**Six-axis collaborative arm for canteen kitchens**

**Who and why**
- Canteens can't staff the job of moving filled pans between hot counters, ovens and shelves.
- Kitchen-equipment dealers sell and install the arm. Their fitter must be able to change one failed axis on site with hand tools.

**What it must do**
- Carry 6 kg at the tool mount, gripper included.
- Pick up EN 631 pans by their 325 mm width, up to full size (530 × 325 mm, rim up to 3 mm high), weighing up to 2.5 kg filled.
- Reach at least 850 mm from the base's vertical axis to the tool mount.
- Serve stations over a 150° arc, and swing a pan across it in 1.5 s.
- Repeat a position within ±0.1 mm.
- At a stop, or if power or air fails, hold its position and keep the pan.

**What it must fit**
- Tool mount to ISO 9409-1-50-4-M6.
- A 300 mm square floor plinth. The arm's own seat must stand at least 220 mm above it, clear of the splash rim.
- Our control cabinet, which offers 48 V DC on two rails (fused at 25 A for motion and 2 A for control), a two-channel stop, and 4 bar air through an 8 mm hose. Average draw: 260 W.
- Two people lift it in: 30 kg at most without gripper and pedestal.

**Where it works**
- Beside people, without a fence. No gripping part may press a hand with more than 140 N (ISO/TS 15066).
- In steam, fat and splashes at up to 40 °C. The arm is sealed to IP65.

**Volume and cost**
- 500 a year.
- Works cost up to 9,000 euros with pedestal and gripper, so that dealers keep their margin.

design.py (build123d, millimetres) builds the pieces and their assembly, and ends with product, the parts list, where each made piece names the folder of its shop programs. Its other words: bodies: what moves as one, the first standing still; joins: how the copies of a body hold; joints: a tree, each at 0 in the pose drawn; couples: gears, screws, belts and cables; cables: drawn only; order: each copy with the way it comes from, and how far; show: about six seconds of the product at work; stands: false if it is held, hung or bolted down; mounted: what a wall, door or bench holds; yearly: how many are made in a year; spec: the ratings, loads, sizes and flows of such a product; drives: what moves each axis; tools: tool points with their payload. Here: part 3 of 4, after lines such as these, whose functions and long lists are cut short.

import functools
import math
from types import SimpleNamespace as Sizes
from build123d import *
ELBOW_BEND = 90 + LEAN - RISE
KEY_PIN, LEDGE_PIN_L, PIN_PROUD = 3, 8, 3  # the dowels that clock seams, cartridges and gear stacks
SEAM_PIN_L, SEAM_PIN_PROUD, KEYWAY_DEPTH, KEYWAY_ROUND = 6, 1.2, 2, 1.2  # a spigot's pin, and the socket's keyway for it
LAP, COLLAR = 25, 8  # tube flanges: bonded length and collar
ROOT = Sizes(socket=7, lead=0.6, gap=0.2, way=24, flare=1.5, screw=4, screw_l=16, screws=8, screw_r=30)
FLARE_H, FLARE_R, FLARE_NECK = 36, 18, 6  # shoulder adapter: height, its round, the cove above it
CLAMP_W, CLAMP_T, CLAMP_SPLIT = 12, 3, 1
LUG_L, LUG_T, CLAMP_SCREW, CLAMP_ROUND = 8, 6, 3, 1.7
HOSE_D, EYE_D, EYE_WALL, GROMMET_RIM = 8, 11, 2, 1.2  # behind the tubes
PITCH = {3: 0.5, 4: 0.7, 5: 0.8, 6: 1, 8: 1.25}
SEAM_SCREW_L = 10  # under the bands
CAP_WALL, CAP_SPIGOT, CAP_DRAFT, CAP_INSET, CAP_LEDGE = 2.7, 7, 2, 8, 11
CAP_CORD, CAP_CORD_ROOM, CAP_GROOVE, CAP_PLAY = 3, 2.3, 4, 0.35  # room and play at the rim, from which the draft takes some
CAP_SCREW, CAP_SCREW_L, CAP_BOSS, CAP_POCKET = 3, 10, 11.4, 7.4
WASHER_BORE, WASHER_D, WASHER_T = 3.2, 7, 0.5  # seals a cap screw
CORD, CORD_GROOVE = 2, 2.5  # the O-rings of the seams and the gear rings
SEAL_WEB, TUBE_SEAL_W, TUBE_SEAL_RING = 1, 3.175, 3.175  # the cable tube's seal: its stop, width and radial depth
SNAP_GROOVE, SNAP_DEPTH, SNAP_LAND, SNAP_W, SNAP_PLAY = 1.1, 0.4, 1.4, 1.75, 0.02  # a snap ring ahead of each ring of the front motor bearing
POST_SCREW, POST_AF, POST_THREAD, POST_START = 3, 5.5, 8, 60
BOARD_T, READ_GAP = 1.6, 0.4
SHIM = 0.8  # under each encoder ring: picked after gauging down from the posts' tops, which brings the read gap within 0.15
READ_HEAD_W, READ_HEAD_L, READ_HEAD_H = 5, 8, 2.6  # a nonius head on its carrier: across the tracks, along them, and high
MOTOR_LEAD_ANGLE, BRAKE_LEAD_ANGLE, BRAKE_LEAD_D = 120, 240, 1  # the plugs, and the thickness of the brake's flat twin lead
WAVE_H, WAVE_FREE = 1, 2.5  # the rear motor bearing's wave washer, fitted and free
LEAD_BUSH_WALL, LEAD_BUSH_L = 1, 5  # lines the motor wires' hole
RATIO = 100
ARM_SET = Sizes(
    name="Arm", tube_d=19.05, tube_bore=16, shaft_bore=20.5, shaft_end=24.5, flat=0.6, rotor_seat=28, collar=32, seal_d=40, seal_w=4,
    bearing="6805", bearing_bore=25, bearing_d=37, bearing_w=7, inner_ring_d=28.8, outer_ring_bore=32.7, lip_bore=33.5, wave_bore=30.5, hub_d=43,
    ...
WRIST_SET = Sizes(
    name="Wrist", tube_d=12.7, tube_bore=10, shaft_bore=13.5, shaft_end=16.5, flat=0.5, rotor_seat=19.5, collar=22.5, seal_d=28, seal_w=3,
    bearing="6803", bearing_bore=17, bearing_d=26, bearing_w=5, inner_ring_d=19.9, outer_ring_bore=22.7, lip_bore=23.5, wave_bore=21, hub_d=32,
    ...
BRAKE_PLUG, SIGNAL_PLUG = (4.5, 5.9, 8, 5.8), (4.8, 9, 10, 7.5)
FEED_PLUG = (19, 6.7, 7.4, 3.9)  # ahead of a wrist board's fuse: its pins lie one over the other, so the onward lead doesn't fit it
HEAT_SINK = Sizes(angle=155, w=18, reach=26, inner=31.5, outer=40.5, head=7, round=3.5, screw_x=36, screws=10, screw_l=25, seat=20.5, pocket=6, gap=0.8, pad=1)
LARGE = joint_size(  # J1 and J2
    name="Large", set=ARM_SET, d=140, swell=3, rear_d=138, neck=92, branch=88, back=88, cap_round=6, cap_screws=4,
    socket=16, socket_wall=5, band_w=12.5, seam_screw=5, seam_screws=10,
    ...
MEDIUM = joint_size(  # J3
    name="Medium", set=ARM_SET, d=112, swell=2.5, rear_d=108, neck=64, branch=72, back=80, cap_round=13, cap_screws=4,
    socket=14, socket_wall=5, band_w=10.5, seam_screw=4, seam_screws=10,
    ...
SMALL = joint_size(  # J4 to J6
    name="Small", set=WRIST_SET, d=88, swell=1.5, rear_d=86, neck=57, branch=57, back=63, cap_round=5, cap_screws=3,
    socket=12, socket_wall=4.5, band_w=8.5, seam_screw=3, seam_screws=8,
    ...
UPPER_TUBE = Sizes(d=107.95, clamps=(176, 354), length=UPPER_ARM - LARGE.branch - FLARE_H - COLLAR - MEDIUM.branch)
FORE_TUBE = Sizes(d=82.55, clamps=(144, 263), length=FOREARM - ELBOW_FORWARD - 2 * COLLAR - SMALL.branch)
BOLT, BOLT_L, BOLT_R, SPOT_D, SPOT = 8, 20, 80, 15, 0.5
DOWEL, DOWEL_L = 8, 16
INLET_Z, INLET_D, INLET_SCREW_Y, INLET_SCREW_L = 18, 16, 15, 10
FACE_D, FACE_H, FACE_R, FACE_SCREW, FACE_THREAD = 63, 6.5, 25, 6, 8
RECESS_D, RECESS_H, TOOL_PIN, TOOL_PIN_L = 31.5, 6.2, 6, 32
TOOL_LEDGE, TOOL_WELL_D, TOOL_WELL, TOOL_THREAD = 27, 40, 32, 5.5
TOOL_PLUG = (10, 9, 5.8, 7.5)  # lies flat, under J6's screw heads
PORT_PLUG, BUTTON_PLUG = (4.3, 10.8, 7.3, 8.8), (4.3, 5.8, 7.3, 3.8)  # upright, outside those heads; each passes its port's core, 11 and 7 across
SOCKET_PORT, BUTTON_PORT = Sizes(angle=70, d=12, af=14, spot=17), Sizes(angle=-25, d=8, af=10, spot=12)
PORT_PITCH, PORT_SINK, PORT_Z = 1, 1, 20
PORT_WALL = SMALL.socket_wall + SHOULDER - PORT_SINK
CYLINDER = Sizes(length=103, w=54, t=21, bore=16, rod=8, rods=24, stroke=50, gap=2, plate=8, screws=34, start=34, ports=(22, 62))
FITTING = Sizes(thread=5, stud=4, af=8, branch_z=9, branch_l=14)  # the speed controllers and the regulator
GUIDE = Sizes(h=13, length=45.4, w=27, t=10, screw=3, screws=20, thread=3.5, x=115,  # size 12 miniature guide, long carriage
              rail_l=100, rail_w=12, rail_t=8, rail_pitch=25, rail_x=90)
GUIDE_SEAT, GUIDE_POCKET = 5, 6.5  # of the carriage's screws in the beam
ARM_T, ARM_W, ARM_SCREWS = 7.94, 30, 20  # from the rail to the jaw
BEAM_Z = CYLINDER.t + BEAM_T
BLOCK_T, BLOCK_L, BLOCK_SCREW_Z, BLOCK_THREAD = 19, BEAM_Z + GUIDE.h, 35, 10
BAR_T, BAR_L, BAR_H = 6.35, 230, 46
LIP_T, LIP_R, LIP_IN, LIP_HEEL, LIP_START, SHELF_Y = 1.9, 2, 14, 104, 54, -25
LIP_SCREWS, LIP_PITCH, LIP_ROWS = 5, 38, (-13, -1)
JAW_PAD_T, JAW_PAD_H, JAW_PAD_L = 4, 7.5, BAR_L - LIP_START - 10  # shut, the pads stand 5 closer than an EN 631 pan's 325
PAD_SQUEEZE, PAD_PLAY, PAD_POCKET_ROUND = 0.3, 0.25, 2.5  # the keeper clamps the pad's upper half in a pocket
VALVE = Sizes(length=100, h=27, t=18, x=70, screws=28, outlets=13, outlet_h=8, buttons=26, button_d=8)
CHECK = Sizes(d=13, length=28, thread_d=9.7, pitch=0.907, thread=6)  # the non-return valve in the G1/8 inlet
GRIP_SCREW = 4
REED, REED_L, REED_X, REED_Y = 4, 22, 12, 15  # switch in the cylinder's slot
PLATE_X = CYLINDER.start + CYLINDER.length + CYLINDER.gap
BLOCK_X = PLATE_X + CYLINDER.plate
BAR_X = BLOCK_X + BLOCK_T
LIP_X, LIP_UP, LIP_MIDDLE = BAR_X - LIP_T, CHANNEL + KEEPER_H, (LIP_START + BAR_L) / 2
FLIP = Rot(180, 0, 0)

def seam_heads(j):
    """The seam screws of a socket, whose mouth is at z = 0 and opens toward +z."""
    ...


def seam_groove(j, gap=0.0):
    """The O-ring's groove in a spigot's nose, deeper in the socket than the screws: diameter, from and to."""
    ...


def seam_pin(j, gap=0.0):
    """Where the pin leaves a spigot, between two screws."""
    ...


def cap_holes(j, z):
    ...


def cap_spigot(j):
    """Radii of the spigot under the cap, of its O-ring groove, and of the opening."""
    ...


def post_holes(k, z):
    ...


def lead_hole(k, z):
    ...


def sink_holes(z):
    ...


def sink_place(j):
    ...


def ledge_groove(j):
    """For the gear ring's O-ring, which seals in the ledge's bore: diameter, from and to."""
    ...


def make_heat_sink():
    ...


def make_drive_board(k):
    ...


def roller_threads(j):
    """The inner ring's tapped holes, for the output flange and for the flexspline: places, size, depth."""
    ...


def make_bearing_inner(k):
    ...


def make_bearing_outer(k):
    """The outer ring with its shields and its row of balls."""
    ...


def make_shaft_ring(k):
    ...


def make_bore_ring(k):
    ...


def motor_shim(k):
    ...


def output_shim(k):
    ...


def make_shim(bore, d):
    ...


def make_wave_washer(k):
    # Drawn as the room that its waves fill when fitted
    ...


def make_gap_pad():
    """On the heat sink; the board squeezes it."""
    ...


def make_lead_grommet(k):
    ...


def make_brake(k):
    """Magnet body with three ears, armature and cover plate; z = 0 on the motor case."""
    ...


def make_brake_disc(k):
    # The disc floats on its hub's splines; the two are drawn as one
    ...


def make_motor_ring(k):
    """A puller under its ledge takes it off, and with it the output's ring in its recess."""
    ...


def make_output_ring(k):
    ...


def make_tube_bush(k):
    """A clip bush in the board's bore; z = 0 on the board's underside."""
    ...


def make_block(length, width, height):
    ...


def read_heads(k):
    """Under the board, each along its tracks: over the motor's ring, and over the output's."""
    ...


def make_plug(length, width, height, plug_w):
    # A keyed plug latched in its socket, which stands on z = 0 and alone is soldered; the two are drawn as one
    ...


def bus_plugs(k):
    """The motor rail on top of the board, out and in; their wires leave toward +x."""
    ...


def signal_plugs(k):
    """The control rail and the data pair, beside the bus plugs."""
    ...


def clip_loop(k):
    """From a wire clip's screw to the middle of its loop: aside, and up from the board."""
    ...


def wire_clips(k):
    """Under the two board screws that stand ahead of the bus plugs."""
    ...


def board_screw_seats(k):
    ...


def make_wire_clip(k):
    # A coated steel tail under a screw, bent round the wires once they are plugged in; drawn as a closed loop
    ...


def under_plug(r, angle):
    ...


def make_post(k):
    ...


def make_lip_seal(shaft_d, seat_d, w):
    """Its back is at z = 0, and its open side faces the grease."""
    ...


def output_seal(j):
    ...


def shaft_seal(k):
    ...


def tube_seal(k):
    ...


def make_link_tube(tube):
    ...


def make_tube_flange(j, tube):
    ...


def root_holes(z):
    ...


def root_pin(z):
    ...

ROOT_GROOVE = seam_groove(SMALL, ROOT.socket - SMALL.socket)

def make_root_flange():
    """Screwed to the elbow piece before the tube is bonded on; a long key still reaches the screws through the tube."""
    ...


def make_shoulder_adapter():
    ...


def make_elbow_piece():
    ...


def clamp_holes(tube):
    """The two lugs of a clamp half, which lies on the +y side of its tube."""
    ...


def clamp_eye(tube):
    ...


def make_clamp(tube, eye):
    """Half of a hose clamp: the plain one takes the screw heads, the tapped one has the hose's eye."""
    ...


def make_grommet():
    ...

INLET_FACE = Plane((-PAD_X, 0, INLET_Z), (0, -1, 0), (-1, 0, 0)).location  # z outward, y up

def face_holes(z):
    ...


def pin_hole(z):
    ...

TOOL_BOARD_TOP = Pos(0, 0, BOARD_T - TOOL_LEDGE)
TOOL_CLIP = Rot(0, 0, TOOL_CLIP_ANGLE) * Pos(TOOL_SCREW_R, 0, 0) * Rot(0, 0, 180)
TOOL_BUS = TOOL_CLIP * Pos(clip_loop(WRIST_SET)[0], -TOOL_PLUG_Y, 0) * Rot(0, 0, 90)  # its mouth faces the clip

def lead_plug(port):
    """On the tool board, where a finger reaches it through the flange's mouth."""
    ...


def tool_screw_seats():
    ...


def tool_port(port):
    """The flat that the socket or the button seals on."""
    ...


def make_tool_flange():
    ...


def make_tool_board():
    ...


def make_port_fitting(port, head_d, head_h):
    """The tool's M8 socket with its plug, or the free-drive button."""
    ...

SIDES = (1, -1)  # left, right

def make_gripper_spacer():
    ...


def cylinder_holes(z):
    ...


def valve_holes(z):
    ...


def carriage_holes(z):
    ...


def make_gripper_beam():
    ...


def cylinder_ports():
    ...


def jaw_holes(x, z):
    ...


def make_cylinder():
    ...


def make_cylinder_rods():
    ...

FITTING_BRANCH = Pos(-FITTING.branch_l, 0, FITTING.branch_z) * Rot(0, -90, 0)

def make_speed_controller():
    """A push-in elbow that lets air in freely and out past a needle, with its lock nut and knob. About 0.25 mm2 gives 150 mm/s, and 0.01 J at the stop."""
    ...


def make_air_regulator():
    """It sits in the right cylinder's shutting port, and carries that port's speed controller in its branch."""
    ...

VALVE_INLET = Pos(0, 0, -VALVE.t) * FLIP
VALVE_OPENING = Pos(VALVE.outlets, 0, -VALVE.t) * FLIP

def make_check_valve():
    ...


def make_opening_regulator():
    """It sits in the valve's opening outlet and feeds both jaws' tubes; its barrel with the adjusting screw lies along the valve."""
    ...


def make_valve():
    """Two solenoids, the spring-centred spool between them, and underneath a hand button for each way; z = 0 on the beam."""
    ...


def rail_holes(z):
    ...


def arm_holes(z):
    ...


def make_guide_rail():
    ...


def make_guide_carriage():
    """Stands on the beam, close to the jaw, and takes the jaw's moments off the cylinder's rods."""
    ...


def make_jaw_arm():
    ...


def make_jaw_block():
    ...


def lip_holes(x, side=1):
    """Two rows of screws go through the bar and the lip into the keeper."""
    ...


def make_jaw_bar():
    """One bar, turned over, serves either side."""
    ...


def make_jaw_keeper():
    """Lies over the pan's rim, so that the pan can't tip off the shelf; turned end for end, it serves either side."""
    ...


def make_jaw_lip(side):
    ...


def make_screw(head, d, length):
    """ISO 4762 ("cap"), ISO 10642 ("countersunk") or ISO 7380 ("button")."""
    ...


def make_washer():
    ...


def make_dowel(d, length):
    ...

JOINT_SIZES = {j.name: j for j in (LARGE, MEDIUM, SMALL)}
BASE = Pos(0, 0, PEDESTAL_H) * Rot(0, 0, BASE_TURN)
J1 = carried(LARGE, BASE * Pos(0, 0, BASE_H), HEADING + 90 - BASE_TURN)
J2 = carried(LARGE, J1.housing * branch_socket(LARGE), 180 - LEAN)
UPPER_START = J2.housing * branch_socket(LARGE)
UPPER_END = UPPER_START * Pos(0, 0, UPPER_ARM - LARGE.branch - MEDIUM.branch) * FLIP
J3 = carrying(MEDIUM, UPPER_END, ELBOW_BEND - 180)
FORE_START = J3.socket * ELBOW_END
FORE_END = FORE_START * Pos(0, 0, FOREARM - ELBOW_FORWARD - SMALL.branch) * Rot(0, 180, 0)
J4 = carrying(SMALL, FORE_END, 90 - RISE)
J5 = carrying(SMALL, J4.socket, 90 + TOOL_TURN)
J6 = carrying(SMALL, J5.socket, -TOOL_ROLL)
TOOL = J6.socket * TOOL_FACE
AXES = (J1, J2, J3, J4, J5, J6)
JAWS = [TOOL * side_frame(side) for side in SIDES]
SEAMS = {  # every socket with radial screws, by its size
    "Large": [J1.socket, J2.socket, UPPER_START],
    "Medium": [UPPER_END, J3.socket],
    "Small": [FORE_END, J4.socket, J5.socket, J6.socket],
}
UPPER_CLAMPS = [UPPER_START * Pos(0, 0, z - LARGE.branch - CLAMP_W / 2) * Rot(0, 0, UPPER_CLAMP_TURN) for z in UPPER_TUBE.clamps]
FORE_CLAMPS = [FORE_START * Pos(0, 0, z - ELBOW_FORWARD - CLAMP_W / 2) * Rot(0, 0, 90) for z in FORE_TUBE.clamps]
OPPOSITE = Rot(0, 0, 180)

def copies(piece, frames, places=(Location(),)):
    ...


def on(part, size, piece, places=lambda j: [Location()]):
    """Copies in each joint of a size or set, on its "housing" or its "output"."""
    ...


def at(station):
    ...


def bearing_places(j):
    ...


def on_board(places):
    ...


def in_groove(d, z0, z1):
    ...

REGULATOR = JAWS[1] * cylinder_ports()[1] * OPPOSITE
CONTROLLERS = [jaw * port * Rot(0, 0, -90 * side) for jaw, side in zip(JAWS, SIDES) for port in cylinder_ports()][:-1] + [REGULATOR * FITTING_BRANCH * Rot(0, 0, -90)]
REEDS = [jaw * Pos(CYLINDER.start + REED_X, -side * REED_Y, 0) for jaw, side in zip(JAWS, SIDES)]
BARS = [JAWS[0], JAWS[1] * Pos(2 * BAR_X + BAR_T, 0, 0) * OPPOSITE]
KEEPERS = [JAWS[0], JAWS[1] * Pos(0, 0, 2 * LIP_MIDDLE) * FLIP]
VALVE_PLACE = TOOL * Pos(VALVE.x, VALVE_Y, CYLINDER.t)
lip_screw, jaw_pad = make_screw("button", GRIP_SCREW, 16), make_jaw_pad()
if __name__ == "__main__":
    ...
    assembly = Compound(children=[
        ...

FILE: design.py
        *on("housing", ARM_SET, make_bearing_inner(ARM_SET), bearing_places),  # Arm motor bearing inner ring
        *on("housing", ARM_SET, make_bearing_outer(ARM_SET), bearing_places),  # Arm motor bearing outer ring
        *on("housing", ARM_SET, make_shaft_ring(ARM_SET), at("z_front_bearing")),  # Arm shaft snap ring
        *on("housing", ARM_SET, make_bore_ring(ARM_SET), at("z_front_bearing")),  # Arm bore snap ring
        *on("housing", ARM_SET, make_lip_seal(*shaft_seal(ARM_SET)), lambda j: [Pos(0, 0, j.z_seal + j.set.seal_w) * FLIP]),  # Arm shaft seal
        *on("housing", ARM_SET, make_lip_seal(*tube_seal(ARM_SET)), lambda j: [Pos(0, 0, j.z_spline - SEAL_WEB) * FLIP]),  # Arm tube seal
        *on("housing", ARM_SET, make_wave_washer(ARM_SET), lambda j: [Pos(0, 0, j.z_floor + j.set.bearing_w)]),  # Arm wave washer
        *on("housing", ARM_SET, make_lead_grommet(ARM_SET), lambda j: [lead_hole(j.set, j.z_brake)]),  # Arm motor lead grommet
        *on("housing", LARGE, make_brake(ARM_SET), at("z_brake")),  # Arm brake
        *on("housing", LARGE, make_brake_disc(ARM_SET), at("z_brake")),  # Arm brake disc
        *on("housing", MEDIUM, make_brake(ARM_SET), at("z_brake")),  # Elbow brake
        *on("housing", MEDIUM, make_brake_disc(ARM_SET), at("z_brake")),  # Elbow brake disc
        *on("housing", ARM_SET, make_heat_sink(), lambda j: [sink_place(j)]),  # Arm heat sink
        *on("housing", ARM_SET, make_screw("cap", POST_SCREW, HEAT_SINK.screw_l), lambda j: [sink_place(j) * hole for hole in sink_holes(HEAT_SINK.seat)]),  # Arm heat sink screw
        *on("housing", ARM_SET, make_gap_pad(), lambda j: [sink_place(j)]),  # Arm gap pad
        *on("housing", ARM_SET, make_motor_ring(ARM_SET), at("z_rings")),  # Arm motor encoder ring
        *on("output", ARM_SET, make_output_ring(ARM_SET), at("z_rings")),  # Arm output encoder ring
        *on("housing", ARM_SET, make_shim(*motor_shim(ARM_SET)), lambda j: [Pos(0, 0, j.z_rings - SHIM)]),  # Arm motor ring shim
        *on("output", ARM_SET, make_shim(*output_shim(ARM_SET)), lambda j: [Pos(0, 0, j.z_output_ring - SHIM)]),  # Arm output ring shim
        *on("housing", ARM_SET, make_post(ARM_SET), lambda j: post_holes(j.set, j.z_board - j.set.post_h)),  # Arm board post
        *on("housing", ARM_SET, make_drive_board(ARM_SET), at("z_board")),  # Arm drive board
        *on("housing", ARM_SET, make_tube_bush(ARM_SET), at("z_board")),  # Arm tube bush
        *on("housing", ARM_SET, make_block(READ_HEAD_W, READ_HEAD_L, READ_HEAD_H), on_board(read_heads)),  # Arm encoder read head
        *on("housing", ARM_SET, make_plug(*ARM_SET.bus_plug), on_board(bus_plugs)),  # Arm bus plug
        *on("housing", ARM_SET, make_plug(*SIGNAL_PLUG), on_board(signal_plugs)),  # Arm signal plug
        *on("housing", ARM_SET, make_plug(*ARM_SET.motor_plug), on_board(lambda k: [under_plug(k.lead_r, MOTOR_LEAD_ANGLE)])),  # Arm motor plug
        *on("housing", ARM_SET, make_plug(*BRAKE_PLUG), on_board(lambda k: [under_plug(k.brake_plug_r, BRAKE_LEAD_ANGLE)])),  # Arm brake plug
        *on("housing", ARM_SET, make_wire_clip(ARM_SET), on_board(wire_clips)),  # Arm wire clip
        *on("housing", ARM_SET, make_screw("cap", POST_SCREW, 6), on_board(board_screw_seats)),  # Arm board screw
        *on("housing", ARM_SET, make_washer(), lambda j: cap_holes(j, j.z_rear + CAP_WALL)),  # Arm cap washer
        *on("housing", ARM_SET, make_screw("cap", CAP_SCREW, CAP_SCREW_L), lambda j: cap_holes(j, j.z_rear + CAP_WALL + WASHER_T)),  # Arm cap screw
        *on("housing", WRIST_SET, make_bearing_inner(WRIST_SET), bearing_places),  # Wrist motor bearing inner ring
        *on("housing", WRIST_SET, make_bearing_outer(WRIST_SET), bearing_places),  # Wrist motor bearing outer ring
        *on("housing", WRIST_SET, make_shaft_ring(WRIST_SET), at("z_front_bearing")),  # Wrist shaft snap ring
        *on("housing", WRIST_SET, make_bore_ring(WRIST_SET), at("z_front_bearing")),  # Wrist bore snap ring
        *on("housing", WRIST_SET, make_lip_seal(*shaft_seal(WRIST_SET)), lambda j: [Pos(0, 0, j.z_seal + j.set.seal_w) * FLIP]),  # Wrist shaft seal
        *on("housing", WRIST_SET, make_lip_seal(*tube_seal(WRIST_SET)), lambda j: [Pos(0, 0, j.z_spline - SEAL_WEB) * FLIP]),  # Wrist tube seal
        *on("housing", WRIST_SET, make_wave_washer(WRIST_SET), lambda j: [Pos(0, 0, j.z_floor + j.set.bearing_w)]),  # Wrist wave washer
        *on("housing", WRIST_SET, make_lead_grommet(WRIST_SET), lambda j: [lead_hole(j.set, j.z_brake)]),  # Wrist motor lead grommet
        *on("housing", WRIST_SET, make_brake(WRIST_SET), at("z_brake")),  # Wrist brake
        *on("housing", WRIST_SET, make_brake_disc(WRIST_SET), at("z_brake")),  # Wrist brake disc
        *on("housing", WRIST_SET, make_motor_ring(WRIST_SET), at("z_rings")),  # Wrist motor encoder ring
        *on("output", WRIST_SET, make_output_ring(WRIST_SET), at("z_rings")),  # Wrist output encoder ring
        *on("housing", WRIST_SET, make_shim(*motor_shim(WRIST_SET)), lambda j: [Pos(0, 0, j.z_rings - SHIM)]),  # Wrist motor ring shim
        *on("output", WRIST_SET, make_shim(*output_shim(WRIST_SET)), lambda j: [Pos(0, 0, j.z_output_ring - SHIM)]),  # Wrist output ring shim
        *on("housing", WRIST_SET, make_post(WRIST_SET), lambda j: post_holes(j.set, j.z_board - j.set.post_h)),  # Wrist board post
        *on("housing", WRIST_SET, make_drive_board(WRIST_SET), at("z_board")),  # Wrist drive board
        *on("housing", WRIST_SET, make_tube_bush(WRIST_SET), at("z_board")),  # Wrist tube bush
        *on("housing", WRIST_SET, make_block(READ_HEAD_W, READ_HEAD_L, READ_HEAD_H), on_board(read_heads)),  # Wrist encoder read head
        *on("housing", WRIST_SET, make_plug(*WRIST_SET.bus_plug), on_board(lambda k: bus_plugs(k)[:1])),  # Wrist bus plug
        *on("housing", WRIST_SET, make_plug(*FEED_PLUG), on_board(lambda k: bus_plugs(k)[1:])),  # Wrist feed plug
        *on("housing", WRIST_SET, make_plug(*SIGNAL_PLUG), on_board(signal_plugs)),  # Wrist signal plug
        *on("housing", WRIST_SET, make_plug(*WRIST_SET.motor_plug), on_board(lambda k: [under_plug(k.lead_r, MOTOR_LEAD_ANGLE)])),  # Wrist motor plug

        *on("housing", WRIST_SET, make_plug(*BRAKE_PLUG), on_board(lambda k: [under_plug(k.brake_plug_r, BRAKE_LEAD_ANGLE)])),  # Wrist brake plug
        *on("housing", WRIST_SET, make_wire_clip(WRIST_SET), on_board(wire_clips)),  # Wrist wire clip
        *on("housing", WRIST_SET, make_screw("cap", POST_SCREW, 6), on_board(board_screw_seats)),  # Wrist board screw
        *on("housing", WRIST_SET, make_washer(), lambda j: cap_holes(j, j.z_rear + CAP_WALL)),  # Wrist cap washer
        *on("housing", WRIST_SET, make_screw("cap", CAP_SCREW, CAP_SCREW_L), lambda j: cap_holes(j, j.z_rear + CAP_WALL + WASHER_T)),  # Wrist cap screw
        UPPER_START * make_shoulder_adapter(),  # Shoulder adapter-1
        UPPER_START * Pos(0, 0, FLARE_H) * make_link_tube(UPPER_TUBE),  # Upper arm tube-1
        UPPER_END * make_tube_flange(MEDIUM, UPPER_TUBE),  # Upper arm flange-1
        J3.socket * make_elbow_piece(),  # Elbow piece-1
        FORE_START * make_root_flange(),  # Forearm root flange-1
        FORE_START * in_groove(*ROOT_GROOVE),  # Forearm root O-ring-1
        FORE_START * root_pin(-ROOT.socket - PIN_PROUD) * make_dowel(KEY_PIN, LEDGE_PIN_L),  # Forearm root pin-1
        *copies(make_screw("cap", ROOT.screw, ROOT.screw_l), [FORE_START], root_holes(0)),  # Forearm root screw
        FORE_END * make_tube_flange(SMALL, FORE_TUBE),  # Forearm flange-1
        FORE_START * Pos(0, 0, COLLAR) * make_link_tube(FORE_TUBE),  # Forearm tube-1
        *copies(make_clamp(UPPER_TUBE, eye=True), UPPER_CLAMPS),  # Upper arm hose clamp
        *copies(make_clamp(UPPER_TUBE, eye=False), UPPER_CLAMPS, [OPPOSITE]),  # Upper arm clamp strap
        *copies(make_grommet(), UPPER_CLAMPS, [clamp_eye(UPPER_TUBE)]),  # Upper arm hose grommet
        *copies(make_screw("cap", CLAMP_SCREW, 12), UPPER_CLAMPS, [OPPOSITE * hole for hole in clamp_holes(UPPER_TUBE)]),  # Upper arm clamp screw
        *copies(make_clamp(FORE_TUBE, eye=True), FORE_CLAMPS),  # Forearm hose clamp
        *copies(make_clamp(FORE_TUBE, eye=False), FORE_CLAMPS, [OPPOSITE]),  # Forearm clamp strap
        *copies(make_grommet(), FORE_CLAMPS, [clamp_eye(FORE_TUBE)]),  # Forearm hose grommet
        *copies(make_screw("cap", CLAMP_SCREW, 12), FORE_CLAMPS, [OPPOSITE * hole for hole in clamp_holes(FORE_TUBE)]),  # Forearm clamp screw
        J6.socket * make_tool_flange(),  # Tool flange-1
        J6.socket * Pos(0, 0, -TOOL_LEDGE) * make_tool_board(),  # Tool board-1
        J6.socket * TOOL_BOARD_TOP * TOOL_BUS * make_plug(*TOOL_PLUG),  # Tool board plug-1
        J6.socket * TOOL_BOARD_TOP * lead_plug(SOCKET_PORT) * make_plug(*PORT_PLUG),  # Tool socket plug-1
        J6.socket * TOOL_BOARD_TOP * lead_plug(BUTTON_PORT) * make_plug(*BUTTON_PLUG),  # Button plug-1
        J6.socket * TOOL_BOARD_TOP * TOOL_CLIP * make_wire_clip(WRIST_SET),  # Tool wire clip-1
        *copies(make_screw("cap", POST_SCREW, 6), [J6.socket * TOOL_BOARD_TOP], tool_screw_seats()),  # Tool board screw
        J6.socket * tool_port(SOCKET_PORT) * make_port_fitting(SOCKET_PORT, 9.5, 22),  # Tool socket-1
        J6.socket * tool_port(BUTTON_PORT) * make_port_fitting(BUTTON_PORT, 8, 6),  # Free-drive button-1
        TOOL * pin_hole(0.2 - RECESS_H) * make_dowel(TOOL_PIN, TOOL_PIN_L),  # Tool dowel-1
        TOOL * make_gripper_spacer(),  # Gripper spacer-1
        TOOL * Pos(0, 0, CYLINDER.t) * make_gripper_beam(),  # Gripper beam-1
        *copies(make_screw("cap", FACE_SCREW, 35), [TOOL], face_holes(BEAM_Z)),  # Gripper screw
        *copies(make_cylinder(), JAWS),  # Jaw cylinder
        *copies(make_cylinder_rods(), JAWS),  # Jaw cylinder rods
        *copies(make_screw("cap", GRIP_SCREW, 16), JAWS, cylinder_holes(BEAM_Z)),  # Cylinder screw
        *copies(make_speed_controller(), CONTROLLERS),  # Speed controller
        REGULATOR * make_air_regulator(),  # Air regulator-1
        *copies(make_block(REED_L, REED, REED), REEDS),  # Jaw reed switch
        VALVE_PLACE * make_valve(),  # Jaw valve-1
        VALVE_PLACE * VALVE_INLET * make_check_valve(),  # Non-return valve-1
        VALVE_PLACE * VALVE_OPENING * make_opening_regulator(),  # Opening regulator-1
        *copies(make_screw("cap", GRIP_SCREW, 16), [TOOL], valve_holes(BEAM_Z)),  # Valve screw
        *copies(make_guide_carriage(), JAWS),  # Guide carriage
        *copies(make_screw("button", GUIDE.screw, 8), JAWS, carriage_holes(BEAM_Z - GUIDE_SEAT)),  # Carriage screw
        *copies(make_guide_rail(), JAWS),  # Guide rail
        *copies(make_jaw_arm(), JAWS, [Pos(0, 0, BLOCK_L)]),  # Jaw arm
        *copies(make_screw("button", GRIP_SCREW, 12), JAWS, rail_holes(BLOCK_L + ARM_T)),  # Rail screw
        *copies(make_screw("button", GRIP_SCREW, 16), JAWS, arm_holes(BLOCK_L + ARM_T)),  # Jaw arm screw
        *copies(make_jaw_block(), JAWS),  # Jaw block
        *copies(make_jaw_bar(), BARS),  # Jaw bar
        *copies(make_screw("button", GRIP_SCREW, 30), JAWS, jaw_holes(BAR_X + BAR_T, CYLINDER.t / 2)),  # Jaw screw
        *copies(make_screw("button", GRIP_SCREW, 16), JAWS, jaw_holes(BAR_X + BAR_T, BLOCK_SCREW_Z)),  # Bar screw
        JAWS[0] * make_jaw_lip(1),  # Left lip-1
        JAWS[1] * make_jaw_lip(-1),  # Right lip-1
        *[jaw * hole * lip_screw for jaw, side in zip(JAWS, SIDES) for hole in lip_holes(BAR_X + BAR_T, side)],  # Lip screw
        *copies(make_jaw_keeper(), KEEPERS),  # Jaw keeper
        *[jaw * Pos(LIP_X, side * (SHELF_Y + JAW_PAD_H / 2 + PAD_PLAY), LIP_MIDDLE) * Rot(0, -90, 0) * jaw_pad for jaw, side in zip(JAWS, SIDES)],  # Jaw pad
    ])


# ================================================================ product
def point(frame, x=0, y=0, z=0):
    return [round(v, 3) for v in (frame * Pos(x, y, z)).position]


def toward(frame, x=0, y=0, z=1):
    return [round(v, 6) for v in ((frame * Pos(x, y, z)).position - frame.position).normalized()]


def numbered(name, count, first=0):
    return [f"{name}-{first + n + 1}" for n in range(count)]


def several(axis, name, count, shared=False):
    """The copies of a piece in one joint; a shared piece is named by its set."""
    family = (lambda other: other.size.set) if shared else (lambda other: other.size)
    before = sum(family(other) is family(axis) for other in AXES[:AXES.index(axis)])
    return numbered(f"{family(axis).name} {name}", count, before * count)


def one(axis, name, shared=False):
    return several(axis, name, 1, shared)[0]


def seam(j, socket):
    """The screws, the band, the O-ring and the pin of a socket."""
    n = next(n for n, other in enumerate(SEAMS[j.name]) if other is socket)
    return numbered(f"{j.name} seam screw", j.seam_screws, n * j.seam_screws), *(f"{j.name} {part}-{n + 1}" for part in ("band", "seam O-ring", "seam pin"))


# ---------------------------------------------------------------- pieces
YELLOW, YELLOW_PLASTIC = "#f1e620 paint", "#f1e620 plastic"
CAST, WROUGHT, STAINLESS, STEEL, ALLOY = "aluminium A356", "aluminium 6061-T6", "stainless steel 304", "mild steel S235", "alloy steel 42CrMo4"
SPRING_STRIP = "stainless spring steel 301"
pieces = {}


def made(name, material, finish, **more):
    pieces[name] = {"folder": name.lower().replace(" ", "_"), "material": material, "finish": finish, **more}


def bought(name, sold_as, finish, material, grams, **more):
    pieces[name] = {"bought": sold_as, "finish": finish, "material": material, "grams": grams, **more}


def screw(name, d, length, standard="ISO4762", finish="stainless steel"):
    """A2-70, or class 12.9 where blackened. They go in with a thread locker that also seals; the caps' screws have a dry nylon patch instead, as the liquid cracks PC-ABS."""
    pieces[name] = {"bought": f"{standard} M{d}x{length}", "finish": finish}


def dowel(name, d, length):
    pieces[name] = {"bought": f"ISO2338 {d}x{length}"}


def o_ring(name, bore, cord=CORD):
    pieces[name] = {"bought": f"ORING {bore:g}x{cord:g}", "material": "rubber FKM"}


def lip_seal(name, sizes, grams):
    bought(name, "rotary lip seal FKM " + " x ".join(f"{size:g}" for size in sizes), "black rubber", "rubber FKM", grams)


def threads(places, d, length, male=False, pitch=None):
    return [{"male": male, "d": d, "pitch": pitch or PITCH[d], "from": point(place), "to": point(place, z=-length)} for place in places]


# N m at the joint (the gear passes about 70%; the peak takes twice the current), at the motor and tilting the running output bearing; degrees a second, amperes, and the grams of each bought part.
# Output bearings, cup sets, brakes and lip seals follow the usual series, with bores and hole circles to order and estimated grams
RATINGS = {
    "Large": Sizes(rated=178, peak=350, speed=150, motor=2.6, tilt=410, amps=16, outer=440, inner=700, flexspline=115, spline=440, generator=330, stator=620, rotor=210, seal=22),
    "Medium": Sizes(rated=87, peak=170, speed=180, motor=1.25, tilt=156, amps=10, outer=225, inner=355, flexspline=60, spline=200, generator=140, stator=290, rotor=120, seal=16),
    "Small": Sizes(rated=31, peak=62, speed=180, motor=0.48, tilt=64, amps=4, outer=120, inner=160, flexspline=30, spline=70, generator=45, stator=95, rotor=50, seal=11),
}
for j in JOINT_SIZES.values():
    n, rating = j.name, RATINGS[j.name]
    made(f"{n} housing", CAST, YELLOW, inside="aluminium")
    made(f"{n} cap", "PC-ABS", YELLOW_PLASTIC)
    made(f"{n} band", SPRING_STRIP, "stainless steel", flexible=True)
    for name in ("motor shaft", "cable tube"):
        made(f"{n} {name}", ALLOY, "blackened steel")
    for name in ("output flange", "gear ring", "bearing plate", "motor case"):
        made(f"{n} {name}", WROUGHT, "aluminium")
    roller = f"crossed roller bearing {j.roller_bore} x {j.roller_d} x {j.roller_w}, {j.roller} rollers on {j.roller_split}, {rating.tilt} N m"
    bought(f"{n} output bearing outer ring", roller, "steel", "bearing steel 100Cr6", rating.outer)
    bought(f"{n} output bearing inner ring", roller, "steel", "bearing steel 100Cr6", rating.inner,
           threads=[thread for holes in roller_threads(j) for thread in threads(*holes)])
    gear = f"strain wave reducer, cup set, size {j.gear}, {RATIO}:1, {rating.rated} N m"
    bought(f"{n} flexspline", gear, "steel", ALLOY, rating.flexspline)
    bought(f"{n} circular spline", gear, "blackened steel", "ductile iron", rating.spline)
    bought(f"{n} wave generator", gear, "steel", "bearing steel 100Cr6", rating.generator)
    motor = f"frameless brushless motor {j.stator_d} x {j.stack}, 48 V, {rating.amps} A, {rating.motor} N m"
    bought(f"{n} stator", motor, "copper", "electrical steel M270-35A", rating.stator)
    bought(f"{n} rotor", motor, "blackened steel", STEEL, rating.rotor)
    lip_seal(f"{n} lip seal", output_seal(j), rating.seal)
    o_ring(f"{n} cap O-ring", 2 * cap_spigot(j)[1], CAP_CORD)
    o_ring(f"{n} seam O-ring", seam_groove(j)[0])
    o_ring(f"{n} ledge O-ring", ledge_groove(j)[0])
    o_ring(f"{n} spline O-ring", j.pilot_d, j.pilot_cord)
    dowel(f"{n} flange pin", j.pin, j.pin_l)
    dowel(f"{n} stack pin", KEY_PIN, j.stack_pin_l)
    dowel(f"{n} ledge pin", KEY_PIN, LEDGE_PIN_L)
    dowel(f"{n} seam pin", KEY_PIN, SEAM_PIN_L)
    screw(f"{n} output screw", j.output_screw, j.output_screw_l, finish="blackened steel")
    screw(f"{n} flexspline screw", j.flex_screw, j.flex_screw_l, finish="blackened steel")
    screw(f"{n} stack screw", j.stack_screw, j.stack_screw_l, finish="blackened steel")
    screw(f"{n} mount screw", j.mount_screw, j.mount_screw_l, finish="blackened steel")
    screw(f"{n} seam screw", j.seam_screw, SEAM_SCREW_L, "ISO10642")
# Each brake holds more than its joint's rated torque with no help from the gear's friction (240, 110 and 40 N m). Driven back through the gear at 70%,
# it slips at 343, 157 and 57 N m, under the gear's peak. The elbow's is the shoulder's with weaker springs
for n, holds, grams in (("Arm", 2.4, 230), ("Elbow", 1.1, 230), ("Wrist", 0.4, 95)):
    brake = f"spring-applied hollow shaft brake 48 V 4 W, {holds} N m"
    bought(f"{n} brake", brake, "blackened steel", STEEL, grams)
    bought(f"{n} brake disc", brake, "dark grey paint", STEEL, grams // 8)
for k, seal_grams, ring_grams, bus, phases, preload in ((ARM_SET, 2, 24, 4, 10, 60), (WRIST_SET, 1, 13, 2, 3, 30)):
    n = k.name
    made(f"{n} drive board", "FR4", "green plastic")
    pieces[f"{n} motor bearing inner ring"] = pieces[f"{n} motor bearing outer ring"] = {"bought": f"BEARING {k.bearing}"}
    bought(f"{n} wave washer", f"bearing preload wave washer {k.wave_bore} x {k.bearing_d - 0.4:g}, free {WAVE_FREE}, fitted {WAVE_H}, {preload} N", "blackened steel", "spring steel", 0.6)
    for place, d in (("shaft", k.bearing_bore), ("bore", k.bearing_d)):
        bought(f"{n} {place} snap ring", f"retaining snap ring without lugs for a {d} {place}, {SNAP_GROOVE} groove, in graded thicknesses", "blackened steel", "spring steel", round(0.045 * d, 1), flexible=True)
    for place, (bore, d) in (("motor", motor_shim(k)), ("output", output_shim(k))):
        bought(f"{n} {place} ring shim", f"precision shim washer {bore:g} x {d:g}, graded 0.05 to 1.6 in steps of 0.05", "stainless steel", STAINLESS, round(0.005 * (d * d - bore * bore), 1))
    bought(f"{n} motor lead grommet", f"silicone cable bush {k.lead_hole - 2 * LEAD_BUSH_WALL} x {k.lead_hole} x {LEAD_BUSH_L}", "black rubber", "silicone", 0.1)
    bought(f"{n} tube bush", f"flanged clip bush, slit, {k.output_ring_bore} x {k.board_bore}, for {BOARD_T} sheet", "white plastic", "PA6", 0.3, flexible=True)
    lip_seal(f"{n} shaft seal", shaft_seal(k), 3 * seal_grams)
    lip_seal(f"{n} tube seal", tube_seal(k), seal_grams)
    bought(f"{n} motor encoder ring", f"nonius magnetic encoder ring {k.motor_ring_d}, 16 bit, with hub", "blackened steel", WROUGHT, ring_grams)
    bought(f"{n} output encoder ring", f"nonius magnetic encoder ring {k.output_ring_d}, 18 bit, with hub", "blackened steel", WROUGHT, ring_grams // 2)
    bought(f"{n} encoder read head", f"nonius encoder read head on a castellated carrier, 3.3 V, SPI, gap {READ_GAP}", "black plastic", "PBT-GF30", 0.2)
    bought(f"{n} board post", f"hexagon spacer M3 x {k.post_h}, male and female", "brass", "brass C360", 5,
           threads=threads([Location()], POST_SCREW, POST_THREAD, True) + threads([Pos(0, 0, k.post_h)], POST_SCREW, POST_THREAD))
    bought(f"{n} bus plug", f"keyed connector Micro-Fit+, {bus} pins, 13 A a pin, socket and plug", "black plastic", "PA6", 3)
    bought(f"{n} signal plug", "keyed connector JST ZE, 4 pins, 2 A, upright socket and latching plug", "white plastic", "PA6", 0.8)
    bought(f"{n} wire clip", f"coated steel wire clip, M3 eye, for a {k.bus_d} bundle", "black plastic", STEEL, 0.6)
    bought(f"{n} motor plug", f"keyed connector Micro-Fit+, {phases} pins, 13 A a pin, upright socket and plug", "black plastic", "PA6", 3)
    bought(f"{n} brake plug", "keyed connector JST PH, 2 pins, socket and plug", "white plastic", "PA6", 0.5)
    screw(f"{n} board screw", POST_SCREW, 6)
    screw(f"{n} cap screw", CAP_SCREW, CAP_SCREW_L)
    pieces[f"{n} cap washer"] = {"bought": f"NYLON M{CAP_SCREW}"}
bought("Wrist feed plug", "keyed connector Micro-Fit+, 2 pins in two rows, 13 A a pin, socket and plug", "black plastic", "PA6", 3)
for name in ("Pedestal foot", "Pedestal tube", "Pedestal top"):
    made(name, STEEL, "white paint")
for name in ("Base", "Elbow piece"):
    made(name, CAST, YELLOW)
for name in ("Shoulder adapter", "Upper arm tube", "Upper arm flange", "Forearm root flange", "Forearm flange", "Forearm tube"):
    made(name, WROUGHT, YELLOW)
for name in ("Upper arm hose clamp", "Upper arm clamp strap", "Forearm hose clamp", "Forearm clamp strap", "Tool flange", "Gripper spacer", "Gripper beam", "Jaw block", "Jaw arm",
             "Jaw bar", "Jaw keeper", "Arm heat sink"):
    made(name, WROUGHT, "aluminium")
for name in ("Left lip", "Right lip"):
    made(name, STAINLESS, "stainless steel")
made("Jaw pad", "silicone", "grey rubber")
made("Tool board", "FR4", "green plastic")
dowel("Base dowel", DOWEL, DOWEL_L)
dowel("Tool dowel", TOOL_PIN, TOOL_PIN_L)
dowel("Forearm root pin", KEY_PIN, LEDGE_PIN_L)
o_ring("Forearm root O-ring", ROOT_GROOVE[0])
screw("Forearm root screw", ROOT.screw, ROOT.screw_l, finish="blackened steel")
screw("Arm heat sink screw", POST_SCREW, HEAT_SINK.screw_l)
bought("Arm gap pad", f"self-adhesive thermal gap pad, {HEAT_SINK.pad} thick, 6 W/m K", "grey rubber", "silicone", 0.7)
screw("Base bolt", BOLT, BOLT_L)
screw("Inlet screw", 3, INLET_SCREW_L)
for name in ("Upper arm", "Forearm"):
    screw(f"{name} clamp screw", CLAMP_SCREW, 12)
    bought(f"{name} hose grommet", f"flanged rubber bush {HOSE_D} x {EYE_D} x {CLAMP_W}", "grey rubber", "rubber EPDM", 0.8)
screw("Tool board screw", POST_SCREW, 6)
screw("Gripper screw", FACE_SCREW, 35)
screw("Cylinder screw", GRIP_SCREW, 16)
screw("Valve screw", GRIP_SCREW, 16)
screw("Carriage screw", GUIDE.screw, 8, "ISO7380")
screw("Rail screw", GRIP_SCREW, 12, "ISO7380")
screw("Jaw arm screw", GRIP_SCREW, 16, "ISO7380")
screw("Jaw screw", GRIP_SCREW, 30, "ISO7380")
screw("Bar screw", GRIP_SCREW, 16, "ISO7380")
screw("Lip screw", GRIP_SCREW, 16, "ISO7380")
inlet = "keyed heavy-duty connector, size 3A, 48 V 40 A, 2 + 4 pins and earth, IP65"
bought("Inlet socket", f"{inlet}, panel housing with gasket and locking clip", "grey paint", "zinc", 70)
bought("Inlet plug", f"{inlet}, hood with gland", "grey paint", "zinc", 95)
bought("Tool board plug", "keyed connector JST ZE, 4 pins, 2 A, side-entry socket and latching plug", "white plastic", "PA6", 0.8)
bought("Tool socket plug", "keyed connector JST GH, 6 pins, 1 A, upright socket and latching plug", "white plastic", "PA6", 0.4)
bought("Button plug", "keyed connector JST GH, 2 pins, 1 A, upright socket and latching plug", "white plastic", "PA6", 0.2)
pieces["Tool wire clip"] = dict(pieces["Wrist wire clip"])
bought("Tool socket", "M8 panel socket on an M12 x 1 mounting thread, 6 pins, 24 V 1.5 A, IP67, with its plug", "chrome", "brass C360", 18,
       threads=threads([Location()], SOCKET_PORT.d, PORT_WALL, True, PORT_PITCH))
bought("Free-drive button", "push button M8, 24 V 0.1 A, IP67", "stainless steel", STAINLESS, 5, threads=threads([Location()], BUTTON_PORT.d, PORT_WALL, True, PORT_PITCH))
cylinder = f"twin-rod air cylinder, 2 x {CYLINDER.bore} bore, {CYLINDER.stroke} stroke, 6 bar"
bought("Jaw cylinder", cylinder, "aluminium", "aluminium 6063-T6", 230, threads=threads(cylinder_holes(CYLINDER.t), GRIP_SCREW, 10) + threads(cylinder_ports(), FITTING.thread, FITTING.stud + 1))
bought("Jaw cylinder rods", cylinder, "steel", STAINLESS, 110, threads=threads(jaw_holes(BLOCK_X, CYLINDER.t / 2), GRIP_SCREW, CYLINDER.plate))
guide = f"stainless miniature linear guide, size {GUIDE.rail_w}, long carriage, tapped rail {GUIDE.rail_l}, 36 N m"
bought("Guide carriage", guide, "stainless steel", "stainless steel 420", 54, threads=threads(carriage_holes(BEAM_Z), GUIDE.screw, GUIDE.thread))
bought("Guide rail", guide, "stainless steel", "stainless steel 420", 65, threads=threads(rail_holes(BLOCK_L), GRIP_SCREW, GUIDE.rail_t))
stud = threads([Location()], FITTING.thread, FITTING.stud, True)
bought("Speed controller", "meter-out speed controller (one-way throttle), push-in swivel elbow M5, 4 mm tube, with lock nut", "chrome", "brass C360", 8, threads=stud)
bought("Air regulator", "swivel pressure regulator M5, non-relieving, set to 2.5 bar, with free return", "chrome", "brass C360", 16,
       threads=stud + threads([FITTING_BRANCH], FITTING.thread, FITTING.stud + 1))
bought("Non-return valve", "non-return valve G1/8 with a swivelling push-in end for 8 mm hose", "chrome", "brass C360", 18,
       threads=threads([Location()], CHECK.thread_d, CHECK.thread, True, CHECK.pitch))
bought("Opening regulator", "relieving swivel pressure regulator M5, set to 3 bar, with free return and twin push-in ends for 4 mm tube", "chrome", "brass C360", 12, threads=stud)
bought("Jaw reed switch", "reed switch 24 V for a 4 mm slot, with clamp screw", "black plastic", "PA6", 3)
bought("Jaw valve", "5/3 solenoid valve 24 V 1 W, spring-centred, closed centre, M5 opening outlet, twin shutting outlet, with two hand buttons and silencers", "#c9d2e6 plastic", "aluminium A380", 110,
       threads=threads([Pos(side * VALVE.screws / 2, 0, 0) for side in SIDES], GRIP_SCREW, 10) + threads([VALVE_INLET], CHECK.thread_d, CHECK.thread + 1, pitch=CHECK.pitch)
       + threads([VALVE_OPENING], FITTING.thread, FITTING.stud + 1))

# ---------------------------------------------------------------- bodies, joins and joints
LINKS = ("base", "turret", "upper arm", "forearm", "wrist 1", "wrist 2", "tool")
JOINT_NAMES = ("base turn", "shoulder", "elbow", "wrist 1 pitch", "wrist 2 turn", "tool roll")
JAW_NAMES = ("left jaw", "right jaw")
bodies = {link: [] for link in LINKS}
joins, joints, couples, drives, order, capping = [], [], [], [], [], []


def put(names, frame=None, way=(0, 0, 1), travel=40):
    names = [names] if isinstance(names, str) else names
    return {"put": names, "from": toward(frame, *way), "travel": travel} if frame else {"put": names}


def stretch(name):
    return {"put": [name], "in_place": "opened"}


FRONT = (0, 0, -1)


def dress_spigot(j, socket, spigot):
    """Before a spigot goes into its socket, its pin is pressed in and its O-ring stretched into the groove."""
    *_, ring, pin = seam(j, socket)
    joins.append([pin, spigot, "press"])
    return [put(pin, socket * seam_pin(j), travel=10), stretch(ring)]


def cool_bridge(axis):
    """Enters an arm joint's heat sink, and gives the steps that fit it."""
    if axis.size.set is not ARM_SET:
        return []
    sink, pad, screws = one(axis, "heat sink", True), one(axis, "gap pad", True), several(axis, "heat sink screw", 2, True)
    bodies[axis.housing_link] += [sink, pad, *screws]
    joins.append([pad, sink, "glue"])
    return [put(sink, axis.housing), put(screws, axis.housing), put(pad, axis.housing, travel=15)]


def build_joint(axis, name, parent, child):
    """Enters one joint in the bodies, joins, drives and order."""
    j, k, frame = axis.size, axis.size.set, axis.housing
    axis.housing_link, axis.output_link = (parent, child) if axis.way > 0 else (child, parent)
    housing, cap, cap_ring, seal, flange, tube, inner, outer, flexspline, spline, generator, ring, plate, case, stator, rotor, shaft = (one(axis, part) for part in (
        "housing", "cap", "cap O-ring", "lip seal", "output flange", "cable tube", "output bearing inner ring", "output bearing outer ring", "flexspline",
        "circular spline", "wave generator", "gear ring", "bearing plate", "motor case", "stator", "rotor", "motor shaft"))
    wave, grommet, shaft_lip, tube_lip, motor_ring, output_ring, board, bush, motor_plug, brake_plug = (one(axis, part, True) for part in (
        "wave washer", "motor lead grommet", "shaft seal", "tube seal", "motor encoder ring", "output encoder ring", "drive board", "tube bush", "motor plug", "brake plug"))
    brake, disc = (f"Elbow {part}-1" if j is MEDIUM else one(axis, part, True) for part in ("brake", "brake disc"))
    inners, outers, heads, bus, signals, clips = (several(axis, part, 2, True) for part in (
        "motor bearing inner ring", "motor bearing outer ring", "encoder read head", "bus plug", "signal plug", "wire clip"))
    if k is WRIST_SET:
        bus = [one(axis, part, True) for part in ("bus plug", "feed plug")]
    posts, board_screws = (several(axis, part, 3, True) for part in ("board post", "board screw"))
    washers, cap_screws = (several(axis, part, j.cap_screws, True) for part in ("cap washer", "cap screw"))
    flange_key, stack_key, ledge_key = (one(axis, f"{part} pin") for part in ("flange", "stack", "ledge"))
    ledge_ring, spline_rings = one(axis, "ledge O-ring"), several(axis, "spline O-ring", 2)
    shaft_ring, bore_ring, *shims = (one(axis, part, True) for part in ("shaft snap ring", "bore snap ring", "motor ring shim", "output ring shim"))
    output_screws, flex_screws, stack_screws, mount_screws = (several(axis, f"{part} screw", count) for part, count in (
        ("output", j.output_screws), ("flexspline", j.flex_screws), ("stack", j.stack_screws), ("mount", j.mount_screws)))
    soldered, plugs = [*heads, motor_plug, brake_plug], bus + signals

    bodies[axis.housing_link] += [housing, cap, cap_ring, seal, outer, spline, ring, plate, case, stator, wave, grommet, brake, board, bush, *outers, *soldered, *plugs, bore_ring,
                                  ledge_ring, *spline_rings, shaft_lip, stack_key, ledge_key, *posts, *clips, *board_screws, *washers, *cap_screws, *stack_screws, *mount_screws]
    bodies[axis.output_link] += [flange, tube, inner, flexspline, output_ring, shims[1], flange_key, *output_screws, *flex_screws]
    bodies[f"{name} rotor"] = [shaft, rotor, generator, tube_lip, disc, motor_ring, shims[0], shaft_ring, *inners]
    # The glue is retaining compound, and silicone on the grommet; the encoder rings and the brake's hub take a weak grade, so that a puller gets them off
    joins.extend([[stator, case, "glue"], [grommet, case, "glue"], [tube, inner, "press"], [output_ring, tube, "glue"],
                  [seal, housing, "press"], [shaft_lip, plate, "press"], [tube_lip, generator, "press"], [bush, board, "snap"], [shaft_ring, shaft, "snap"], [bore_ring, plate, "snap"],
                  *([part, shaft, "glue"] for part in (rotor, generator, disc, motor_ring)), *([part, shaft, "press"] for part in (*inners, generator)),
                  [flange_key, inner, "press"], [stack_key, ring, "press"], [ledge_key, ring, "press"],
                  *([part, board, "solder"] for part in soldered + plugs)])

    # A joint's zero is where its seam pin lines up with its branch. Its board keeps the rings' readings there, and the count of whole turns, which a brake holds while it is off
    travel = [-165 - ELBOW_BEND, 165 - ELBOW_BEND] if axis is J3 else [-360, 360]
    hinge = {"type": "hinge", "at": point(frame), "axis": toward(frame)}
    joints.append({"name": name, "on": parent, "moves": child, **hinge, "range": travel})
    joints.append({"name": f"{name} motor", "on": axis.housing_link, "moves": f"{name} rotor", **hinge})
    couples.append({"follows": f"{name} motor", "drive": name, "ratio": -RATIO * axis.way, "between": [generator, flexspline], "unit": True})
    rating = RATINGS[j.name]
    drives.append({"joint": name, "by": [stator, rotor], "rated": rating.rated, "peak": rating.peak, "speed": rating.speed, "brake": True})

    length = j.z_rear + 20
    order.extend([
        {"group": f"{name} shaft", "steps": [put(shaft), put(rotor, frame, travel=80), put([inners[1], outers[1]], frame, travel=50)]},
        {"group": f"{name} generator", "steps": [put(generator), put(tube_lip, frame, FRONT, 15)]},
        # The front bearing takes the wave generator's thrust both ways. A sleeve backs its inner ring as the shaft is pressed in, and the shaft stands on its end for the generator
        {"group": f"{name} plate", "steps": [
            put(plate), put([inners[0], outers[0]], frame, FRONT), put(bore_ring, frame, FRONT, 15), put(f"@{name} shaft", frame, travel=50),
            put(shaft_ring, frame, FRONT), put(shaft_lip, frame, FRONT), put(f"@{name} generator", frame, FRONT)]},
        {"group": f"{name} motor half", "steps": [
            put(case), put(grommet, frame), put(wave, frame, FRONT, 70), put(stator, frame, FRONT, 60), put(f"@{name} plate", frame, FRONT, 90)]},
        {"group": f"{name} gear ring", "steps": [put(ring), put([stack_key, ledge_key], frame), stretch(ledge_ring)]},
        {"group": f"{name} spline", "steps": [put(spline), put(spline_rings[0], frame, FRONT, 10), put(spline_rings[1], frame, travel=10)]},
        # The cup is screwed down on its pilot, and the two splines are meshed while it is still round; the wave generator comes last, and is turned as it goes in.
        # Flange sealant on the output bearing's face and under the stack screws' heads keeps the grease out of their holes
        {"group": f"{name} gear half", "steps": [
            put([inner, outer]), put(flange_key, frame, FRONT, 15), put(tube, frame, FRONT, length), put(flexspline, frame, travel=length), put(flex_screws, frame, travel=length),
            put(f"@{name} gear ring", frame, travel=length), put(f"@{name} spline", frame, travel=length)]},
        {"group": f"{name} board", "steps": [put(board), put(soldered, frame, FRONT, 20), put(plugs, frame, travel=20), put(bush, frame, travel=20)]},
        # The cartridge is finished on the bench, open all round: the motor is plugged in as the board comes down on its posts, then the brake,
        # and a feeler checks both read gaps from the side. It then passes the housing's ledge with its board on, and comes out that way for service
        {"group": f"{name} cartridge", "steps": [
            put(f"@{name} gear half"), put(f"@{name} motor half", frame, travel=length), put(stack_screws, frame, FRONT, j.stack_screw_l + 10),
            put([brake, disc], frame), put(posts, frame), put(shims[0], frame), put(motor_ring, frame), put(shims[1], frame), put(output_ring, frame), *cool_bridge(axis),
            put(f"@{name} board", frame), put(clips, frame), put(board_screws, frame)]},
        {"group": f"{name} flange", "steps": [put(flange), *dress_spigot(j, axis.socket, flange)]},
        {"group": name, "steps": [
            put(housing), put(f"@{name} cartridge", frame, FRONT, length), put(mount_screws, frame, FRONT), put(seal, frame, FRONT),
            put(f"@{name} flange", frame, FRONT), put(output_screws, frame, FRONT), stretch(cap_ring)]},
    ])
    capping.extend([put(cap, frame), put(washers, frame), put(cap_screws, frame)])


for axis, name, parent, child in zip(AXES, JOINT_NAMES, LINKS, LINKS[1:]):
    build_joint(axis, name, parent, child)


def close_seam(j, socket, link, holder):
    """Enters a socket's screws, band, O-ring and pin, and gives the steps that close it."""
    screws, band, ring, pin = seam(j, socket)
    bodies[link] += [*screws, band, ring, pin]
    joins.append([band, holder, "snap"])
    return [put(name, socket * head, travel=15) for name, head in zip(screws, seam_heads(j))] + [stretch(band)]


def fit_clamps(title, link, frames):
    steps = []
    for n, frame in enumerate(frames):
        eye, strap, grommet = (f"{title} {part}-{n + 1}" for part in ("hose clamp", "clamp strap", "hose grommet"))
        screws = numbered(f"{title} clamp screw", 2, 2 * n)
        bodies[link] += [eye, strap, grommet, *screws]
        joins.extend([[eye, f"{title} tube-1", "clamp"], [strap, f"{title} tube-1", "clamp"], [grommet, eye, "snap"]])
        steps += [put(eye, frame, (0, 1, 0), 60), put(strap, frame, (0, -1, 0), 60), put(screws, frame, (0, -1, 0), 20), put(grommet, frame, FRONT, 16)]
    return steps


def build_jaw(n):
    name, jaw, out, inside = JAW_NAMES[n], JAWS[n], (1, 0, 0), (-1, 0, 0)
    body, rods, carriage, rail, arm, block, bar, pad, keeper, reed = (f"{part}-{n + 1}" for part in (
        "Jaw cylinder", "Jaw cylinder rods", "Guide carriage", "Guide rail", "Jaw arm", "Jaw block", "Jaw bar", "Jaw pad", "Jaw keeper", "Jaw reed switch"))
    lip, controllers = f"{name.split()[0].title()} lip-1", numbered("Speed controller", 2, 2 * n)
    in_ports, in_regulator = ([controllers[0], "Air regulator-1"], controllers[1:]) if n else (controllers, [])
    held_by, carriage_screws, rail_screws, arm_screws, jaw_screws, bar_screws, lip_screws = (numbered(part, count, n * count) for part, count in (
        ("Cylinder screw", 4), ("Carriage screw", 4), ("Rail screw", 4), ("Jaw arm screw", 2), ("Jaw screw", 2), ("Bar screw", 2), ("Lip screw", 2 * LIP_SCREWS)))
    bodies["tool"] += [body, carriage, reed, *held_by, *carriage_screws, *in_ports, *in_regulator]
    bodies[name] = [rods, rail, arm, block, bar, pad, lip, keeper, *rail_screws, *arm_screws, *jaw_screws, *bar_screws, *lip_screws]
    joins.extend([[pad, lip, "glue"], [reed, body, "clamp"]])
    joints.append({"name": name, "type": "slide", "on": "tool", "moves": name, "at": point(jaw, PLATE_X, 0, CYLINDER.t / 2), "axis": toward(jaw, *out), "range": [0, CYLINDER.stroke]})
    # Both open at 3 bar. The left one shuts at 4 bar, right to its stop, and is the datum; the right one, at 2.5 bar, presses the pan against it.
    # The frame is open, so neither shuts or opens with more than the 140 N that ISO/TS 15066 allows on a hand
    drives.append({"joint": name, "by": [body, rods], "rated": (120, 75)[n], "peak": 120, "speed": 150})
    return [put([carriage, rail], TOOL), put(carriage_screws, TOOL, FRONT), put([body, rods], TOOL, FRONT), put(held_by, TOOL), put(reed, TOOL, FRONT), put(in_ports, TOOL, FRONT),
            *(put(controller, jaw, out) for controller in in_regulator), put(block, jaw, out), put(bar, jaw, out), put(jaw_screws + bar_screws, jaw, out), put(arm, TOOL), put(rail_screws + arm_screws, TOOL),
            put(lip, jaw, inside), put(pad, jaw, inside), put(keeper, jaw, inside), put(lip_screws, jaw, out)]


TOOL_PLUGS = ["Tool board plug-1", "Tool socket plug-1", "Button plug-1"]

FORE_FLANGES, ROOT_SCREWS, ROOT_BAND = ["Forearm root flange-1", "Forearm flange-1"], numbered("Forearm root screw", ROOT.screws), f"Small band-{len(SEAMS['Small']) + 1}"
bodies["upper arm"] += ["Shoulder adapter-1", "Upper arm tube-1", "Upper arm flange-1"]
bodies["forearm"] += ["Elbow piece-1", "Forearm tube-1", *FORE_FLANGES, "Forearm root O-ring-1", "Forearm root pin-1", *ROOT_SCREWS, ROOT_BAND]
bodies["tool"] += ["Tool flange-1", "Tool board-1", *TOOL_PLUGS, "Tool wire clip-1", "Tool socket-1", "Free-drive button-1", "Tool dowel-1", "Gripper spacer-1", "Gripper beam-1",
                   "Jaw valve-1", "Opening regulator-1", "Non-return valve-1", *numbered("Tool board screw", 3), *numbered("Gripper screw", 4), *numbered("Valve screw", 2)]
joins += [
    ["Pedestal tube-1", "Pedestal foot-1", "weld"], ["Pedestal top-1", "Pedestal tube-1", "weld"],  # MIG, all round
    *([pin, "Pedestal top-1", "press"] for pin in numbered("Base dowel", 2)), ["Tool dowel-1", "Gripper spacer-1", "press"],
    ["Shoulder adapter-1", "Upper arm tube-1", "glue"], ["Upper arm flange-1", "Upper arm tube-1", "glue"],  # structural epoxy; a jig clocks the two ends by their seam pins
    *([flange, "Forearm tube-1", "glue"] for flange in FORE_FLANGES), ["Forearm root pin-1", "Forearm root flange-1", "press"], [ROOT_BAND, "Elbow piece-1", "snap"],
    *([plug, "Tool board-1", "solder"] for plug in TOOL_PLUGS),
    ["Inlet plug-1", "Inlet socket-1", "clamp"],  # the socket's clip, which isn't drawn, swings over the hood's pins and latches
]
order += [
    {"group": "upper arm link", "steps": [put("Upper arm tube-1"), put("Shoulder adapter-1", UPPER_START, FRONT), put("Upper arm flange-1", UPPER_START),
                                          *dress_spigot(LARGE, UPPER_START, "Shoulder adapter-1"), *dress_spigot(MEDIUM, UPPER_END, "Upper arm flange-1")]},
    {"group": "forearm root", "steps": [put("Forearm root flange-1"), put("Forearm root pin-1", FORE_START, FRONT, 15), stretch("Forearm root O-ring-1")]},
    {"group": "forearm link", "steps": [
        put("Elbow piece-1"), put("@forearm root", FORE_START), put(ROOT_SCREWS, FORE_START, travel=55), put("Forearm tube-1", FORE_START), put("Forearm flange-1", FORE_START),
        stretch(ROOT_BAND), *dress_spigot(SMALL, FORE_END, "Forearm flange-1")]},
    {"group": "tool board", "steps": [put("Tool board-1"), put(TOOL_PLUGS, J6.socket)]},
    # Socket and button are screwed in first, plugs ahead; their leads hang out of the mouth while the board goes in, and are then plugged from above
    {"group": "tool flange", "steps": [
        put("Tool flange-1"), put("Tool socket-1", J6.socket * tool_port(SOCKET_PORT)), put("Free-drive button-1", J6.socket * tool_port(BUTTON_PORT)),
        put("@tool board", J6.socket), put("Tool wire clip-1", J6.socket), put(numbered("Tool board screw", 3), J6.socket)]},
    {"group": "spacer", "steps": [put("Gripper spacer-1"), put("Tool dowel-1", TOOL)]},
    {"group": "gripper", "steps": [put("Gripper beam-1"), *build_jaw(0), *build_jaw(1), put("Jaw valve-1", TOOL, FRONT), put(numbered("Valve screw", 2), TOOL),
                                   put("Opening regulator-1", TOOL, FRONT), put("Non-return valve-1", TOOL, FRONT)]},
    {"group": "wrist", "steps": [
        put("@tool roll"), put("@tool flange", TOOL), *close_seam(SMALL, J6.socket, "tool", "Tool flange-1"),
        put("@wrist 2 turn", J5.socket), *close_seam(SMALL, J5.socket, "wrist 2", "Small housing-3")]},
    put("Pedestal foot-1"), put("Pedestal tube-1", BASE), put("Pedestal top-1", BASE), put(numbered("Base dowel", 2), BASE),
    put("Base-1", BASE), put(numbered("Base bolt", 4), BASE, travel=60),
    put("Inlet socket-1", BASE * INLET_FACE), put(numbered("Inlet screw", 2), BASE * INLET_FACE, travel=50), put("Inlet plug-1", BASE * INLET_FACE),
    put("@base turn", J1.socket), *close_seam(LARGE, J1.socket, "base", "Base-1"),
    put("@shoulder", J2.socket), *close_seam(LARGE, J2.socket, "turret", "Large housing-1"),
    put("@upper arm link", UPPER_START), *close_seam(LARGE, UPPER_START, "upper arm", "Large housing-2"),
    put("@elbow", UPPER_START), *close_seam(MEDIUM, UPPER_END, "upper arm", "Medium housing-1"),
    put("@forearm link", J3.socket, FRONT), *close_seam(MEDIUM, J3.socket, "forearm", "Elbow piece-1"),
    put("@wrist 1 pitch", FORE_START), *close_seam(SMALL, FORE_END, "forearm", "Small housing-1"),
    put("@wrist", J4.socket, FRONT), *close_seam(SMALL, J4.socket, "wrist 1", "Small housing-2"),
    *capping,  # by now each finished lead has been threaded, plugged in and clipped
    put("@spacer", TOOL), put("@gripper", TOOL), put(numbered("Gripper screw", 4), TOOL),
    *fit_clamps("Upper arm", "upper arm", UPPER_CLAMPS), *fit_clamps("Forearm", "forearm", FORE_CLAMPS),
]


# ---------------------------------------------------------------- cables
def along(link, frame, *stations):
    """Points on a cable's way, each (x, y, z) with its direction."""
    return [[link, point(frame, *place), toward(frame, *way)] for place, way in stations]


def backward(way):
    return [[link, place, [-v for v in direction]] for link, place, direction in reversed(way)]


def plug_mouth(j, side):
    k = j.set
    return k.bus_at[0] + k.bus_plug[0] / 2, side * k.bus_at[1], j.z_board + BOARD_T + clip_loop(k)[1]


def clip_x(k):
    return k.post_r * math.cos(math.radians(POST_START))


def through_axis(axis):
    """From the output flange up the cable tube, and round a slack loop under the cap, through its clip to the first bus plug. From the elbow on it is the wrist's bundle."""
    j, (x, y, z) = axis.size, plug_mouth(axis.size, -1)
    bend, turn = 3 * (ARM_SET if j is LARGE else WRIST_SET).bus_d + 0.5, math.radians(25)
    c, s, top = math.cos(turn), math.sin(turn), j.z_board + bend
    loop = (bend * s - y) / (1 + c)
    middle = bend * c + loop * s
    return along(axis.output_link, axis.housing, ((0, 0, j.z_hub), (0, 0, 1)), ((0, 0, j.z_board), (0, 0, 1))) + along(
        axis.housing_link, axis.housing, ((bend * c, bend * s, top), (c, s, 0)), ((middle + loop, y + loop, (2 * top + z) / 3), (0, -1, -0.2)),
        ((middle, y, z), (-1, 0, 0)), ((x, y, z), (-1, 0, 0)))
